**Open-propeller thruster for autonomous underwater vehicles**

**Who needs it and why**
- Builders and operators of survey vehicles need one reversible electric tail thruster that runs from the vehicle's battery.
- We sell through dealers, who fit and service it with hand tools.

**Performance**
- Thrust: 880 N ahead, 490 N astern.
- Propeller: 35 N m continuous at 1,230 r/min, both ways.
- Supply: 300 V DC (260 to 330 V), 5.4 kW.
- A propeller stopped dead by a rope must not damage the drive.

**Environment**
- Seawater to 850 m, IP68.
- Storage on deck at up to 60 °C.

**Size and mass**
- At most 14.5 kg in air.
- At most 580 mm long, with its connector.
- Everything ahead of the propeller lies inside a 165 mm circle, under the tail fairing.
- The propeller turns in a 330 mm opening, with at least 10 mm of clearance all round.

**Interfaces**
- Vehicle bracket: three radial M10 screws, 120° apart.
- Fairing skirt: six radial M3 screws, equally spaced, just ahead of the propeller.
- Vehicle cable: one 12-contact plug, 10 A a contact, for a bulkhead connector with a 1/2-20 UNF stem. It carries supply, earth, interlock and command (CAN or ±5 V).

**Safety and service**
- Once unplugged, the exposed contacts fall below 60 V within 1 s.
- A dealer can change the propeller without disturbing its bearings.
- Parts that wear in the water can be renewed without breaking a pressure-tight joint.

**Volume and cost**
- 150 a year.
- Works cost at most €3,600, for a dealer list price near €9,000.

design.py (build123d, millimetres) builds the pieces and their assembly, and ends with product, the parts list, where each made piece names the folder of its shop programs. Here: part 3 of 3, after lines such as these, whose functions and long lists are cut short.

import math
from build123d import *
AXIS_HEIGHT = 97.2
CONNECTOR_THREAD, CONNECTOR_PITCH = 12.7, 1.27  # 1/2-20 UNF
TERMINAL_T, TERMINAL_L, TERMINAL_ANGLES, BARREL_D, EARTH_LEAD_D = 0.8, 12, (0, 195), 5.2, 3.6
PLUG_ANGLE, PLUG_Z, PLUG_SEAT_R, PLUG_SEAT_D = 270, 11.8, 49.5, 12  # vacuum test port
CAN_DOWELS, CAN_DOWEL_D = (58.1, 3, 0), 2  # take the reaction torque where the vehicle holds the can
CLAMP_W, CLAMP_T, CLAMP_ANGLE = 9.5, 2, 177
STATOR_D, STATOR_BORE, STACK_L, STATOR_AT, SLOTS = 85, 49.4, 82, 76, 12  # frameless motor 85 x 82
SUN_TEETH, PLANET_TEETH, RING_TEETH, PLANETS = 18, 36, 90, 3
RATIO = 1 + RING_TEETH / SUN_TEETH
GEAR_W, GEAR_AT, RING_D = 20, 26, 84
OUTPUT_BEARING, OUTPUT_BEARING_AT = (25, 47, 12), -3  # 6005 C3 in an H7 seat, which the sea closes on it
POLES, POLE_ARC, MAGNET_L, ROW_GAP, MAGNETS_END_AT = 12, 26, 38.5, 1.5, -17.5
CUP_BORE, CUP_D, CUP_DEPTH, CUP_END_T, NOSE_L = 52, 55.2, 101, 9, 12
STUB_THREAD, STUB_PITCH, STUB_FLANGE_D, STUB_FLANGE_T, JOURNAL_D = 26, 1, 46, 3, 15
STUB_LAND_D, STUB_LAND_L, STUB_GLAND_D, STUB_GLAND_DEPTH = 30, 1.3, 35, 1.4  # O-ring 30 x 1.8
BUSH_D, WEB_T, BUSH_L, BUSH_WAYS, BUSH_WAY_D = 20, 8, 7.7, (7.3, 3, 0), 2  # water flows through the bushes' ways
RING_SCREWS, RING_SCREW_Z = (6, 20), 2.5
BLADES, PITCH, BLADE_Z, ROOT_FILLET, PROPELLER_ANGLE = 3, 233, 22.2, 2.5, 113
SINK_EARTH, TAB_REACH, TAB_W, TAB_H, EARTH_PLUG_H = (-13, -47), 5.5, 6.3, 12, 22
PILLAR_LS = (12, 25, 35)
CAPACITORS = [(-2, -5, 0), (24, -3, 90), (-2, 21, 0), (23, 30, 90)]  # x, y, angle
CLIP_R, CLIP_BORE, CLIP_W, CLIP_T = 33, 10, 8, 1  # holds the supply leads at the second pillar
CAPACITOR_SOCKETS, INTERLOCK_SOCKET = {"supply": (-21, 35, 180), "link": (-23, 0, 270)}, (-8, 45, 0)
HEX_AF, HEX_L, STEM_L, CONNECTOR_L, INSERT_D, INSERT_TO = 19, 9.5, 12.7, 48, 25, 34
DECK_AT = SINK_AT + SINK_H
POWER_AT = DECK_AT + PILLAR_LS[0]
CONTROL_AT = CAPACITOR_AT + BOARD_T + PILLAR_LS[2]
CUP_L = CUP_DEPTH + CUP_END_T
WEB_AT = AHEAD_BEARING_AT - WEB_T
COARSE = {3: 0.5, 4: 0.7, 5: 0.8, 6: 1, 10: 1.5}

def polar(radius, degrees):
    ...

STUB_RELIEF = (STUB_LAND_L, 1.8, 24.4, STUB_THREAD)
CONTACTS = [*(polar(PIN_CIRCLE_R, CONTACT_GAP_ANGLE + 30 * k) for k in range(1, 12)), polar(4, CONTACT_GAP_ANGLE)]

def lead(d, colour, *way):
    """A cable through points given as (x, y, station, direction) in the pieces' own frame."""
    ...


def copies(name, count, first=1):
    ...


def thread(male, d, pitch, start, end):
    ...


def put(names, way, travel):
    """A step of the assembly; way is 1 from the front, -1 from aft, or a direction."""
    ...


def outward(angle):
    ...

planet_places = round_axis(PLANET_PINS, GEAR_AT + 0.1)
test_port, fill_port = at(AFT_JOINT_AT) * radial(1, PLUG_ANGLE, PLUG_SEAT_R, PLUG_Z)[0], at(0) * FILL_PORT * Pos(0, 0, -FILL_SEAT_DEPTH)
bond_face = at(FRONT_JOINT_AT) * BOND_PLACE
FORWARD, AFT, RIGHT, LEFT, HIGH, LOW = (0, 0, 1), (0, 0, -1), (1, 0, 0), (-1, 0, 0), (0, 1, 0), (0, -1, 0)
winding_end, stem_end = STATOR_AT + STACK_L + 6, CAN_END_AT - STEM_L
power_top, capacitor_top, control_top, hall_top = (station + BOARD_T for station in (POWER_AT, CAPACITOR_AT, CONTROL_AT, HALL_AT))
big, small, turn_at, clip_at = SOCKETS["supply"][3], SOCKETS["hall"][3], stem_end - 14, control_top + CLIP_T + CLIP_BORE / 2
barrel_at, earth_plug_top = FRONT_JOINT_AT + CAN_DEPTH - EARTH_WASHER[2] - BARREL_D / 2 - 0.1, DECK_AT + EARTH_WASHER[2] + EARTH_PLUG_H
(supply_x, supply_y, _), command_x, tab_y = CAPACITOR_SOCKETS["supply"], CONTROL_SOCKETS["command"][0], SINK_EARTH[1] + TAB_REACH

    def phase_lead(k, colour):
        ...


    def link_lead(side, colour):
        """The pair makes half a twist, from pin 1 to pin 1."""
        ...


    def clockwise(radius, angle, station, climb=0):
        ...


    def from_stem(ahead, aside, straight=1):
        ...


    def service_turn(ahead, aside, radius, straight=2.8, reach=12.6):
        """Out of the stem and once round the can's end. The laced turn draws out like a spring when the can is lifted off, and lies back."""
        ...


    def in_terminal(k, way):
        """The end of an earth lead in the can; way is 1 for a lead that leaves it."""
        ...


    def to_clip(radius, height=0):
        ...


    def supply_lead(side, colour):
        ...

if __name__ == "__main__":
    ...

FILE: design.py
    def made(name, material, finish, **more):
        return {name: {"folder": name.lower().replace(" ", "_"), "material": material, "finish": finish, **more}}

    def bought(name, what, finish=None, material=None, grams=None, **more):
        said = {"finish": finish, "material": material, "grams": grams}
        return {name: {"bought": what, **{k: v for k, v in said.items() if v}, **more}}

    def connector(name, what, finish, grams):
        return {**bought(f"{name} socket", what, finish, "PA6-GF30 V0", grams), **bought(f"{name} plug", what, finish, "PA6-GF30 V0", grams)}

    ALUMINIUM, STAINLESS, BLACK, GEAR_STEEL = "aluminium 6061-T6", "stainless steel 316", "black anodised", "case-hardening steel 16MnCr5"
    MOTOR = "frameless brushless motor 85 x 82, 5.4 kW on 260 to 330 V, wound for 6.3 N m at 7400 rpm from 260 V, with winding thermistor"
    CONNECTOR = "circular underwater bulkhead connector, 12 pins of 10 A with leads of 1 mm2, 1/2-20 UNF, with locking sleeve"
    THRUST = "full ceramic thrust ball bearing 51102, 15 x 28 x 9"
    SEALING_SCREW, PLUG_THREAD = "sealing screw M5 x 8, A4, with an O-ring groove under its head", [thread(True, 5, COARSE[5], 0, -8)]
    INNER_ARC, OUTER_ARC = "arc magnet NdFeB N52H, 51 x 42 x 38.5, 26 deg", "arc magnet NdFeB N52H, 64.4 x 58.2 x 38.5, 26 deg, epoxy coated"
    inner_magnets, outer_magnets = ([f"{side} {'south ' * (k % 2)}magnet-{k // 2 + 1}" for k in range(2 * POLES)] for side in ("Inner", "Outer"))  # aft row first
    capacitors = copies("Bus capacitor", len(CAPACITORS))

    def bearing(name, k=1):
        return [f"{name} bearing inner-{k}", f"{name} bearing outer-{k}"]

    product = {
        "name": "Open-propeller AUV thruster, 5.4 kW",
        "yearly": 150,
        "pieces": {
            **made("Motor housing", ALUMINIUM, BLACK), **made("Gear housing", ALUMINIUM, BLACK), **made("Driver can", ALUMINIUM, BLACK),
            **made("Aft clamp", ALUMINIUM, BLACK), **made("Front clamp", ALUMINIUM, BLACK),
            **made("Aft plate", ALUMINIUM, "aluminium"), **made("Front plate", ALUMINIUM, "aluminium"), **made("Heat sink", ALUMINIUM, "aluminium"),
            **made("Motor shaft", GEAR_STEEL, "steel"), **made("Planet", GEAR_STEEL, "steel"),
            **made("Ring gear", "alloy steel 42CrMo4", "steel"),  # cut from bar that is hardened and tempered as sold, so that no quench warps it
            **made("Carrier", "alloy steel 42CrMo4", "steel"), **made("Carrier cover", "steel C45", "steel"),
            **made("Carrier spacer", "free-cutting steel 11SMnPb30", "steel"), **made("Inner hub", "structural steel S355", "steel"),
            **made("Inner spacer", "PA12", "white plastic"), **made("Outer spacer", "PA12", "white plastic"), **made("Back iron", "mild steel S235", "steel"),
            **made("Barrier cup", "titanium grade 2", "titanium", threads=[thread(False, STUB_THREAD, STUB_PITCH, STUB_GLAND_DEPTH - CUP_L, -CUP_DEPTH)]),
            **made("Stub axle", STAINLESS, "stainless steel", threads=[thread(True, STUB_THREAD, STUB_PITCH, STUB_LAND_L + STUB_RELIEF[1], CUP_END_T)]),
            **made("Magnet sleeve", STAINLESS, "stainless steel"), **made("Wear sleeve", STAINLESS, "chrome"), **made("Tail cone", "acetal (POM)", "black plastic"),
            **made("Stub sleeve", STAINLESS, "stainless steel"), **made("Liner", STAINLESS, "stainless steel"), **made("Front ring", STAINLESS, "stainless steel"),
            **made("Propeller", STAINLESS, "polished stainless steel"), **made("Retainer", STAINLESS, "stainless steel"),
            **made("Guide bush", "phenolic laminate", "brown plastic"), **made("Stub bush", "phenolic laminate", "brown plastic"),
            **made("Power board", "FR4", "green"), **made("Capacitor board", "FR4", "green"), **made("Control board", "FR4", "green"), **made("Hall board", "FR4", "green"),

            **bought("Stator", MOTOR, "dark grey steel", "steel", 1515), **bought("Stator coil", MOTOR, "copper", "copper", 48), **bought("Rotor", MOTOR, "steel", "steel", 890),
            **bought("Motor bearing inner", "BEARING 6003"), **bought("Motor bearing outer", "BEARING 6003"),
            **bought("Output bearing inner", "BEARING 6005"), **bought("Output bearing outer", "BEARING 6005"),
            **bought("Tip bearing inner", "BEARING 698"), **bought("Tip bearing outer", "BEARING 698"),
            **bought("Thrust shaft washer", THRUST, "white ceramic", "ceramic", 11), **bought("Thrust housing washer", THRUST, "white ceramic", "ceramic", 6),
            **bought("Needle cup", "drawn cup needle roller bearing HK1015, 10 x 14 x 15", "steel", "bearing steel 100Cr6", 6),
            **bought("Planet pin", "hardened dowel ISO 8734 10 m6 x 32", "steel", "bearing steel 100Cr6", 19),
            **bought("Planet washer", "hardened thrust washer AS1024, 10 x 24 x 1", "steel", "bearing steel 100Cr6", 3),
            **bought("Wave spring", "wave spring washer for 35 mm bearings, 29.6 x 34.4 x 0.4, free height 3", "blackened steel", "spring steel", 1, flexible=True),
            **bought("Thrust spring", "wave spring washer, stainless 316, 22 x 27.6 x 0.3, free height 2.2", "stainless steel", STAINLESS, 0.5, flexible=True),
            **bought("Motor seal", "rotary shaft seal 17 x 25 x 4, FKM", "brown rubber", "rubber FKM", 2),
            **bought("Output seal", "rotary shaft seal 30 x 47 x 4, FKM", "brown rubber", "rubber FKM", 7),
            **bought("Circlip", "internal circlip DIN 472 47 x 1.75", "blackened steel", "spring steel", 6, flexible=True),
            **bought("Rotor key", "parallel key DIN 6885 A 6 x 6 x 32", "steel", "steel C45", 9), **bought("Output key", "parallel key DIN 6885 A 6 x 6 x 40", "steel", "steel C45", 11),
            **bought("Hub key", "parallel key DIN 6885 A 2 x 2 x 20, A4", "stainless steel", STAINLESS, 0.6),
            **bought("Inner magnet", f"{INNER_ARC}, north pole outside", "nickel", "NdFeB", 13.7),
            **bought("Inner south magnet", f"{INNER_ARC}, south pole outside", "nickel", "NdFeB", 13.7),
            **bought("Outer magnet", f"{OUTER_ARC}, north pole outside", "dark grey paint", "NdFeB", 12.4),
            **bought("Outer south magnet", f"{OUTER_ARC}, south pole outside", "dark grey paint", "NdFeB", 12.4),
            **bought("Sensor magnet", "ring magnet, bonded NdFeB, 8 poles set to its D bore, 20 x 10 x 5", "dark grey paint", "NdFeB", 7),
            **bought("Magnet washer", "large washer NF E 25-514 LL, 3.2 x 14 x 0.8, A4", "stainless steel", STAINLESS, 0.9), **bought("Magnet screw", "ISO7380 M3x8"),
            **bought("Aft O-ring", "ORING 90x2.65", material="rubber NBR"), **bought("Front O-ring", "ORING 106x2.65", material="rubber NBR"),
            **bought("Cup O-ring", "ORING 48.7x1.8", material="rubber NBR"), **bought("Stub O-ring", "ORING 30x1.8", material="rubber NBR"),
            **bought("Plug O-ring", "ORING 6x1.5", material="rubber NBR"), **bought("Connector O-ring", "ORING 14x1.8", material="rubber NBR"),
            **bought("Liner O-ring", "ORING 66x1.5", material="rubber NBR"), **bought("Sleeve O-ring", "ORING 57.5x1.5", material="rubber NBR"),
            **bought("Plate O-ring", "ORING 77x1.5", material="rubber NBR"), **bought("Clamp washer", "spring lock washer DIN 7980 for M4, A4", "stainless steel", STAINLESS, 0.2),
            **bought("Clamp screw", "ISO4762 M4x25", "stainless steel", STAINLESS), **bought("Cup screw", "ISO10642 M4x12", "stainless steel", STAINLESS),
            **bought("Ring screw", "ISO4026 M3x3", "dark grey stainless steel", STAINLESS), **bought("Retainer screw", "ISO10642 M6x16", "stainless steel", STAINLESS),
            **bought("Test plug", SEALING_SCREW, "stainless steel", STAINLESS, 3, threads=PLUG_THREAD), **bought("Fill plug", SEALING_SCREW, "stainless steel", STAINLESS, 3, threads=PLUG_THREAD),
            **bought("Cone screw", "ISO4762 M3x20", "stainless steel", STAINLESS), **bought("Can dowel", "ISO2338 2x8", "stainless steel", STAINLESS),
            **bought("Carrier screw", "ISO10642 M4x35"), **bought("Aft plate screw", "ISO10642 M3x10"), **bought("Front plate screw", "ISO10642 M4x16"),
            **bought("Sink screw", "ISO4762 M4x16"), **bought("Transistor screw", "ISO4762 M3x12"), **bought("Hall screw", "ISO7380 M3x10"), **bought("Board screw", "ISO7380 M3x8"),
            **bought("Hub nut", "ISO10511 M12x1.25"), **bought("Hub washer", "heavy washer DIN 7349, 13 x 30 x 6", "steel", "steel C45", 27),
            **bought("Ring dowel", "ISO2338 3x12"), **bought("Joint dowel", "ISO2338 3x8"), **bought("Plate dowel", "ISO2338 3x16"), **bought("Stator pin", "ISO2338 6x24"),
            **bought("Earth terminal", "crimp ring terminal M4 for 2.5 to 6 mm2, DIN 46234", "tin", "copper", 0.9), **bought("Earth screw", "ISO4762 M4x8", "stainless steel", STAINLESS),
            **bought("Earth washer", "serrated lock washer DIN 6798 A for M4, A4", "stainless steel", STAINLESS, 0.12),
            **bought("Earth tab", "angled quick-connect tab 6.3 x 0.8 for an M4 screw", "tin", "brass C260", 0.8),
            **bought("Earth plug", "latching quick-connect receptacle 6.3 x 0.8 for 4 mm2, insulated", "yellow plastic", "PA6", 1.5),
            **bought("Lead clip", "nylon P-clip for a bundle of 10", "white plastic", "PA6", 0.6), **bought("Hall spacer", "nylon spacer 6 x 3.2 x 3", "white plastic", "PA6", 0.1),
            **{name: {"bought": f"hexagon pillar M3 x {length}, male and female", "finish": "brass", "material": "brass C360", "grams": round(0.2 * length, 1),
                      "threads": [thread(True, 3, COARSE[3], 0, -6), thread(False, 3, COARSE[3], length, length - 8)]}
               for name, length in zip(("Short pillar", "Middle pillar", "Long pillar"), PILLAR_LS)},
            **bought("Power transistor", "IGBT with diode IKW50N60T, 600 V 50 A, TO-247", "black plastic", "epoxy", 6),
            **bought("Bus capacitor", "snap-in electrolytic capacitor 150 uF 450 V, 25 x 30", "dark blue plastic", "aluminium", 22),
            **bought("Converter", "upright converter PBO-3-S15, 70 to 400 V in, 15 V 3 W out", "black plastic", "epoxy", 7),
            **bought("Switch pad", "alumina thermal pad for TO-247, 20 x 25 x 0.6", "white ceramic", "ceramic", 1),
            **connector("Motor", "Molex Mega-Fit 2 x 3 header and plug, 600 V 23 A a pin", "black plastic", 5),
            **connector("Supply", "Molex Mega-Fit 2 x 2 header and plug, 600 V 23 A a pin", "black plastic", 4),
            **connector("Gate", "JST PHD 2 x 6 header and plug", "white plastic", 1), **connector("Hall", "JST PH 6-way header and plug", "white plastic", 0.5),
            **connector("Command", "JST PH 4-way header and plug", "white plastic", 0.4), **connector("Thermistor", "JST PH 2-way header and plug", "white plastic", 0.2),
            **connector("Interlock", "JST PH 2-way header and plug", "white plastic", 0.2),
            **bought("Connector body", CONNECTOR, "brass", "brass C360", 32, threads=[thread(True, CONNECTOR_THREAD, CONNECTOR_PITCH, 0, -STEM_L)]),
            **bought("Connector insert", CONNECTOR, "black rubber", "rubber CR", 20), **bought("Connector contact", CONNECTOR, "gold", "brass C360", 0.4),
            **bought("Locking sleeve", CONNECTOR, "black plastic", "acetal (POM)", 17),
            **bought("Label", "self-adhesive polyester rating label 55 x 23", "light grey plastic", "PET", 0.3),
        },
        "bodies": {
            "frame": ["Motor housing-1"],  # the connector's locking sleeve stands with it, though it turns by hand onto the vehicle's plug
            "propeller": ["Propeller-1", "Front ring-1", *copies("Ring screw", 6), "Tail cone-1", *copies("Cone screw", 6), "Magnet sleeve-1", "Hub key-1", "Back iron-1", *outer_magnets,
                          "Outer spacer-1", "Liner-1", "Liner O-ring-1", "Sleeve O-ring-1", "Guide bush-1", "Stub bush-1", *copies("Thrust housing washer", 2)],
            "carrier": ["Carrier-1", *copies("Planet pin", PLANETS), *copies("Planet washer", 2 * PLANETS), *copies("Carrier spacer", PLANETS), "Carrier cover-1",
                        *copies("Carrier screw", PLANETS), "Output bearing inner-1", "Tip bearing inner-1", "Output key-1", "Inner hub-1", *inner_magnets,
                        "Inner spacer-1", "Hub washer-1", "Hub nut-1"],
            **{f"planet {k}": [f"Planet-{k}", f"Needle cup-{k}"] for k in range(1, PLANETS + 1)},
            "motor rotor": ["Motor shaft-1", "Rotor-1", "Rotor key-1", *copies("Motor bearing inner", 2), "Sensor magnet-1", "Magnet washer-1", "Magnet screw-1"],
        },
        # Every screw that holds a turning piece and the stub's thread are set with thread locker, the aft plate's screws with sealant
        # The cup's flange and all steel in the anodised hull are bedded in jointing compound; a lead from the screw on the can's end bonds the hull to the vehicle's anodes
        # The gear room, shut by two shaft seals and the aft plate's O-ring, takes 20 ml of synthetic gear oil ISO VG 68 by the fill plug
        "joins": [
            *[[band, housing, join] for join in ("clamp", "snap") for band, housing in (  # each band springs over a rim, and its screw draws it shut
                ("Aft clamp-1", "Gear housing-1"), ("Aft clamp-1", "Motor housing-1"), ("Front clamp-1", "Motor housing-1"), ("Front clamp-1", "Driver can-1"))],
            *[[name, "Motor housing-1", "glue"] for name in copies("Label", 2)],
            ["Stator-1", "Motor housing-1", "press"],  # shrunk into the heated housing
            ["Rotor-1", "Motor shaft-1", "press"],
            *[[name, "Motor shaft-1", "press"] for name in copies("Motor bearing inner", 2)],
            ["Motor bearing outer-2", "Front plate-1", "press"],  # pressed in by its outer ring, and then onto the shaft by its inner ring, through the plate's bore
            ["Plate dowel-1", "Front plate-1", "press"], ["Motor seal-1", "Aft plate-1", "press"], *[[name, "Motor housing-1", "press"] for name in copies("Can dowel", CAN_DOWELS[1])],
            *[[name, "Gear housing-1", "press"] for name in ("Ring gear-1", "Output bearing outer-1", "Output seal-1", *copies("Ring dowel", 3), *copies("Joint dowel", 2))],
            *[[name, "Carrier-1", "press"] for name in ("Output bearing inner-1", *copies("Planet pin", PLANETS))],
            *[[f"Needle cup-{k}", f"Planet-{k}", "press"] for k in range(1, PLANETS + 1)],
            ["Tip bearing outer-1", "Stub axle-1", "press"],
            *[[name, "Inner hub-1", "glue"] for name in (*inner_magnets, "Inner spacer-1")],
            *[[name, "Back iron-1", "glue"] for name in outer_magnets],  # potted round the liner from the open aft end
            *[["Outer spacer-1", name, "glue"] for name in outer_magnets],  # bedded between the rows in the potting, a soft polyurethane that lets it grow
            *[[name, "Magnet sleeve-1", "glue"] for name in ("Back iron-1", "Liner-1")], ["Wear sleeve-1", "Barrier cup-1", "glue"],
            ["Guide bush-1", "Liner-1", "snap"],  # a light press fit behind its barb
            ["Stub bush-1", "Magnet sleeve-1", "press"], ["Earth plug-1", "Earth tab-1", "snap"],
            *[[name, "Power board-1", "solder"] for name in (*copies("Power transistor", 6), "Converter-1", "Motor socket-1", "Supply socket-1", "Gate socket-1")],
            *[[name, "Capacitor board-1", "solder"] for name in (*copies("Supply socket", 2, 2), "Interlock socket-1", *capacitors)],
            *[[name, "Capacitor board-1", "glue"] for name in capacitors],
            *[[name, "Control board-1", "solder"] for name in ("Gate socket-2", "Hall socket-2", "Command socket-1")],
            *[[name, "Hall board-1", "solder"] for name in ("Hall socket-1", "Thermistor socket-1")],
        ],
        "joints": [
            {"name": "propeller", "type": "hinge", "on": "frame", "moves": "propeller", "at": [WEB_AT + WEB_T / 2, 0, AXIS_HEIGHT], "axis": [1, 0, 0]},
            {"name": "carrier", "type": "hinge", "on": "frame", "moves": "carrier", "at": [OUTPUT_BEARING_AT + 6, 0, AXIS_HEIGHT], "axis": [1, 0, 0]},
            *[{"name": f"planet {k}", "type": "hinge", "on": "carrier", "moves": f"planet {k}", "at": list(place.position + (GEAR_W / 2, 0, 0)), "axis": [1, 0, 0]}
              for k, place in enumerate(planet_places, 1)],
            {"name": "motor rotor", "type": "hinge", "on": "frame", "moves": "motor rotor", "at": [STATOR_AT + STACK_L / 2, 0, AXIS_HEIGHT], "axis": [1, 0, 0]},
        ],
        "couples": [
            {"follows": "carrier", "drive": "propeller", "ratio": 1, "between": ["Inner magnet-1", "Outer magnet-1"]},  # no teeth: the magnets pull through the cup's wall
            *[{"follows": f"planet {k}", "drive": "carrier", "ratio": -RING_TEETH / PLANET_TEETH, "between": [f"Planet-{k}", "Ring gear-1"]} for k in range(1, PLANETS + 1)],
            {"follows": "motor rotor", "drive": "carrier", "ratio": RATIO, "between": ["Motor shaft-1", "Planet-1"]},
        ],
        # 6.3 N m from the motor through 6:1, less the gears' loss and the cup's eddy currents; the peak is where the magnets slip; 1230 r/min
        "drives": [{"joint": "propeller", "by": ["Stator-1", "Rotor-1"], "rated": 35, "peak": 50, "speed": 1230 * 6, "brake": False}],
        # Rails:
        #   300 V 18 A (260 to 330 V) from the vehicle's fuse, precharge resistor and contactor, by three connector pins of 10 A a pole, to the capacitor board
        #     and by the link leads to the power board; all three sockets have plus on pins 1 and 3. The driver holds the supply to 21 A, so the peak torque comes below full speed.
        #     Opening the contactor is the emergency stop. A lost command reads as zero and stops the drive.
        #   15 V 0.2 A from the converter on the power board, behind its own 1 A fuse: gate drivers, a 3.3 V regulator for their logic, the current amplifier
        #     and the trip, and by the gate ribbon the control board.
        #   3.3 V 0.1 A from the control board's two regulators, by way of 5 V: processor and Hall switches.
        #   5 V 0.2 A, with reinforced insulation, from the control board's converter: the vehicle's side of CAN and of the analogue command.
        # Motor: six IGBTs of 50 A on the power board, shut off by a comparator at 45 A; three phase leads of 2.5 mm2, two 23 A pins a phase.
        # Hall switches and winding thermistor: inputs of the processor, by the Hall ribbon. Command: two connector pins, wired for CAN or for +-5 V.
        # Interlock: one connector pin, which the vehicle's plug straps to the minus pole. Unplugged, the capacitor board drains the bus to 60 V in 0.5 s.
        # Earth: three connector pins, as for a pole, to a screw of its own in the can and on to the heat sink, each on a serrated washer. The sink is screwed
        #   to the front plate and that to the motor housing, whose faces and threads are masked from the anodising, as are the dowel holes to the gear housing, the notches that those dowels sit in and the seat of the bond screw on the can's end.
        "cables": [
            phase_lead(-1, "brown"), phase_lead(0, "black"), phase_lead(1, "grey"),
            link_lead(-1, "red"), link_lead(1, "black"), supply_lead(-1, "red"), supply_lead(1, "black"),
            lead(1.6, "blue", *service_turn(3.4, 0, CLIP_R), *to_clip(CLIP_R, 2.5), (-17, 33, clip_at + 1, (0.6, 0.8, -0.2)), (*INTERLOCK_SOCKET[:2], capacitor_top + big, AFT),
                 (*INTERLOCK_SOCKET[:2], capacitor_top + small, AFT)),  # interlock
            lead(2.6, "grey", *service_turn(-1.68, 2.9, 39.6, 3.4), clockwise(40, 194, turn_at - 0.3, -0.1), (command_x, 0, control_top + small, AFT)),  # command
            lead(EARTH_LEAD_D, "green and yellow", *from_stem(-2.8, 0), (8, 8.5, stem_end - 12.5, (*polar(1, 55), 0)), (29.5, 1.5, stem_end - 9.5, (0, -1, 0.15)),
                 *in_terminal(0, -1)),  # earth to the can
            lead(EARTH_LEAD_D, "green and yellow", *in_terminal(1, 1), (-28, -9, turn_at + 5, (-0.7, 0.7, -0.1)), (-34.5, 15, turn_at + 2, (0.15, 1, -0.1)),
                 *[clockwise(42.8, angle, turn_at) for angle in (90, 10, -88)], (SINK_EARTH[0], tab_y, turn_at - 15, AFT), (SINK_EARTH[0], tab_y, earth_plug_top, AFT)),  # earth on to the heat sink
            lead(1, "grey", (43, 2, power_top + 9, FORWARD), (43, 2, capacitor_top, FORWARD), (49, 2, CONTROL_AT - 4, FORWARD), (49, 2, control_top + 9, FORWARD),
                 (44, 2, control_top + 14, LEFT), (39, 2, control_top + 9, AFT)),  # gate ribbon
            lead(1, "white", (4, -23, hall_top + small, FORWARD), (12, -31, DECK_AT + 4, (0.3, -1, 0.5)), (15, -40, POWER_AT, FORWARD), (15, -32, CONTROL_AT - 4, FORWARD),
                 (15, -32, control_top + small, FORWARD), (15, -27, control_top + small + 5, HIGH), (15, -22, control_top + small, AFT)),  # Hall ribbon
            lead(1, "white", (-10, -33, winding_end, FORWARD), (-10, -33, hall_top + small, FORWARD), (-9.5, -28, hall_top + small + 5, HIGH),
                 (-9, -23, hall_top + small, AFT)),  # thermistor
        ],
        "order": [
            {"put": ["Motor housing-1"]},
            put("Stator pin-1", 1, 30), put(["Stator-1", *copies("Stator coil", SLOTS)], 1, 110), put(copies("Can dowel", CAN_DOWELS[1]), 1, 20),
            {"group": "aft plate", "steps": [{"put": ["Aft plate-1"]}, put("Motor seal-1", 1, 20), put("Plate O-ring-1", -1, 10)]},
            put("@aft plate", -1, 30), put(copies("Aft plate screw", 4), -1, 20), put("Wave spring-1", 1, 125),
            {"group": "rotor", "steps": [
                {"put": ["Motor shaft-1"]}, put("Rotor key-1", outward(0), 15), put("Rotor-1", 1, 120), put(bearing("Motor", 1), -1, 50),
                {"group": "front plate", "steps": [{"put": ["Front plate-1"]}, put(bearing("Motor", 2), -1, 15), put("Plate dowel-1", 1, 15)]},
                put("@front plate", 1, 25), put("Sensor magnet-1", 1, 10), put("Magnet washer-1", 1, 10), put("Magnet screw-1", 1, 15)]},
            put("@rotor", 1, 155), put(copies("Front plate screw", 4), 1, 20),
            put(copies("Hall spacer", 3), 1, 10),
            # each plug is listed with its socket; it comes on its lead and is pushed in once the board is fixed
            {"group": "Hall board", "steps": [{"put": ["Hall board-1"]}, put(["Hall socket-1", "Hall plug-1"], 1, 10), put(["Thermistor socket-1", "Thermistor plug-1"], 1, 10)]},
            put("@Hall board", 1, 10), put(copies("Hall screw", 3), 1, 15),
            put("Aft O-ring-1", -1, 35), put("Front O-ring-1", 1, 35),
            {"group": "gear unit", "steps": [
                {"put": ["Gear housing-1"]}, put(bearing("Output"), 1, 65), put("Circlip-1", 1, 55), put("Output seal-1", 1, 55),
                put(copies("Ring dowel", 3), 1, 45), put("Ring gear-1", 1, 40), put(copies("Joint dowel", 2), 1, 25),
                {"group": "carrier", "steps": [
                    {"put": ["Carrier-1"]}, put(copies("Planet pin", PLANETS), 1, 15), put(copies("Planet washer", PLANETS), 1, 30),
                    *[step for k in range(1, PLANETS + 1) for step in (
                        {"group": f"planet {k}", "steps": [{"put": [f"Planet-{k}"]}, put(f"Needle cup-{k}", 1, 20)]}, put(f"@planet {k}", 1, 30))],
                    put(copies("Planet washer", PLANETS, PLANETS + 1), 1, 10), put(copies("Carrier spacer", PLANETS), 1, 30), put("Carrier cover-1", 1, 10),
                    put(copies("Carrier screw", PLANETS), 1, 40)]},
                put("@carrier", 1, 170), put("Output key-1", outward(0), 15),
                {"group": "inner rotor", "steps": [
                    {"put": ["Inner hub-1"]}, put("Inner spacer-1", -1, 55), *[put(name, outward(360 * k / POLES), 10) for k, name in enumerate(inner_magnets[POLES:])],
                    put(inner_magnets[:POLES], -1, 45)]},
                put("@inner rotor", -1, 110), put("Hub washer-1", -1, 45), put("Hub nut-1", -1, 40), put("Cup O-ring-1", -1, 105),
                {"group": "cup", "steps": [
                    {"group": "stub", "steps": [{"put": ["Stub axle-1"]}, put("Stub O-ring-1", 1, 12), put(bearing("Tip"), 1, 10)]},
                    {"put": ["Barrier cup-1"]}, put("Wear sleeve-1", -1, 110), put("@stub", -1, 15)]},
                put("@cup", -1, 110), put(copies("Cup screw", 6), -1, 20)]},
            put("@gear unit", -1, 40), put("Aft clamp-1", -1, 210), put("Clamp washer-1", outward(CLAMP_ANGLE + 90), 10), put("Clamp screw-1", outward(CLAMP_ANGLE + 90), 30),
            {"group": "fill plug", "steps": [{"put": ["Fill plug-1"]}, put("Plug O-ring-2", -Plane(fill_port).z_dir, 10)]}, put("@fill plug", Plane(fill_port).z_dir, 15),
            # the motor's plug is led through the front plate and the heat sink before any board stands over them
            put("Heat sink-1", 1, 25), put(copies("Sink screw", 3), 1, 30),
            put("Earth washer-2", 1, 10), put("Earth tab-1", 1, 10), put("Earth screw-2", 1, 20), put(copies("Switch pad", 6), 1, 10), put(copies("Short pillar", 4), 1, 15),
            {"group": "power board", "steps": [  # soldered with its transistors in a jig, and tested, before it goes on
                {"put": ["Power board-1"]}, put(copies("Power transistor", 6), -1, 10), put("Converter-1", 1, 10),
                *[put([f"{name} socket-1", f"{name} plug-1"], 1, 10) for name in ("Motor", "Supply", "Gate")]]},
            put("@power board", 1, 20), put(copies("Middle pillar", 4), 1, 15), put(copies("Transistor screw", 6), 1, 30),
            {"group": "capacitor board", "steps": [
                {"put": ["Capacitor board-1"]}, put(capacitors, 1, 10),
                *[put([f"{name} socket-{k}", f"{name} plug-{k}"], 1, 10) for name, k in (("Supply", 2), ("Supply", 3), ("Interlock", 1))]]},
            put("@capacitor board", 1, 10), put(copies("Long pillar", 4), 1, 15),
            {"group": "control board", "steps": [
                {"put": ["Control board-1"]}, *[put([f"{name} socket-{k}", f"{name} plug-{k}"], 1, 10) for name, k in (("Gate", 2), ("Hall", 2), ("Command", 1))]]},
            put("@control board", 1, 10), put("Lead clip-1", 1, 10), put(copies("Board screw", 4), 1, 15), put("Earth plug-1", 1, 80),
            {"group": "can", "steps": [
                {"put": ["Driver can-1"]}, put("Earth washer-1", -1, 150), put("Earth terminal-1", -1, 150), put("Earth terminal-2", -1, 150), put("Earth screw-1", -1, 160),
                put("Connector O-ring-1", 1, 10), put(["Connector body-1", "Connector insert-1", *copies("Connector contact", len(CONTACTS)), "Locking sleeve-1"], 1, 20)]},
            put("@can", 1, 135), put("Front clamp-1", 1, 220), put("Clamp washer-2", outward(CLAMP_ANGLE + 90), 10), put("Clamp screw-2", outward(CLAMP_ANGLE + 90), 30),
            put("Earth washer-3", Plane(bond_face).z_dir, 10), put("Earth screw-3", Plane(bond_face).z_dir, 20),
            {"group": "test plug", "steps": [{"put": ["Test plug-1"]}, put("Plug O-ring-1", outward(PLUG_ANGLE + 180), 10)]}, put("@test plug", outward(PLUG_ANGLE), 15),
            put(copies("Label", 2), outward(90), 20), put("Stub sleeve-1", -1, 35), put("Thrust spring-1", -1, 35), put(["Thrust shaft washer-1", "Thrust housing washer-1"], -1, 35),
            {"group": "outer rotor", "steps": [
                {"put": ["Magnet sleeve-1"]}, put("Stub bush-1", -1, 25), put("Sleeve O-ring-1", 1, 100),
                {"group": "cartridge", "steps": [
                    {"put": ["Back iron-1"]}, put("Outer spacer-1", 1, 55), put(outer_magnets[:POLES], -1, 45), put(outer_magnets[POLES:], 1, 45), put("Liner-1", 1, 92),
                    put("Liner O-ring-1", 1, 10)]},
                put("@cartridge", 1, 100), put("Guide bush-1", 1, 10), put("Front ring-1", -1, 140),
                *[put(f"Ring screw-{k + 1}", outward(PROPELLER_ANGLE + RING_SCREWS[1] + 60 * k), 8) for k in range(6)], put("Hub key-1", outward(PROPELLER_ANGLE), 10)]},
            put("@outer rotor", -1, 140), put(["Thrust shaft washer-2", "Thrust housing washer-2"], -1, 15), put("Thrust spring-2", -1, 10), put("Retainer-1", -1, 10),
            put("Retainer screw-1", -1, 20), put("Propeller-1", -1, 125), put("Tail cone-1", -1, 90), put(copies("Cone screw", 6), -1, 30),
        ],
        "show": [{"move": {"propeller": 180}, "seconds": 1.5}, {"move": {"propeller": 1440}, "seconds": 3, "steady": True}, {"move": {"propeller": 720}, "seconds": 2}],
        "carries": [{"on": ["Propeller-1"], "newtons": 880, "way": [1, 0, 0]}, {"on": ["Propeller-1"], "newtons": 490, "way": [-1, 0, 0]}],  # thrust ahead and astern
        "stands": False, "mounted": ["Motor housing-1"], "part_of": "autonomous underwater vehicle",
        "spec": {"grams": 14500,
                 "volts": 300, "watts": 5400, "ip": 68,  # it works at 850 m, with 86 bar outside
                 "mates": [["Motor housing-1", "M10"]],
                 "loads": [{"joint": "propeller", "newton_metres": 35}]},
    }
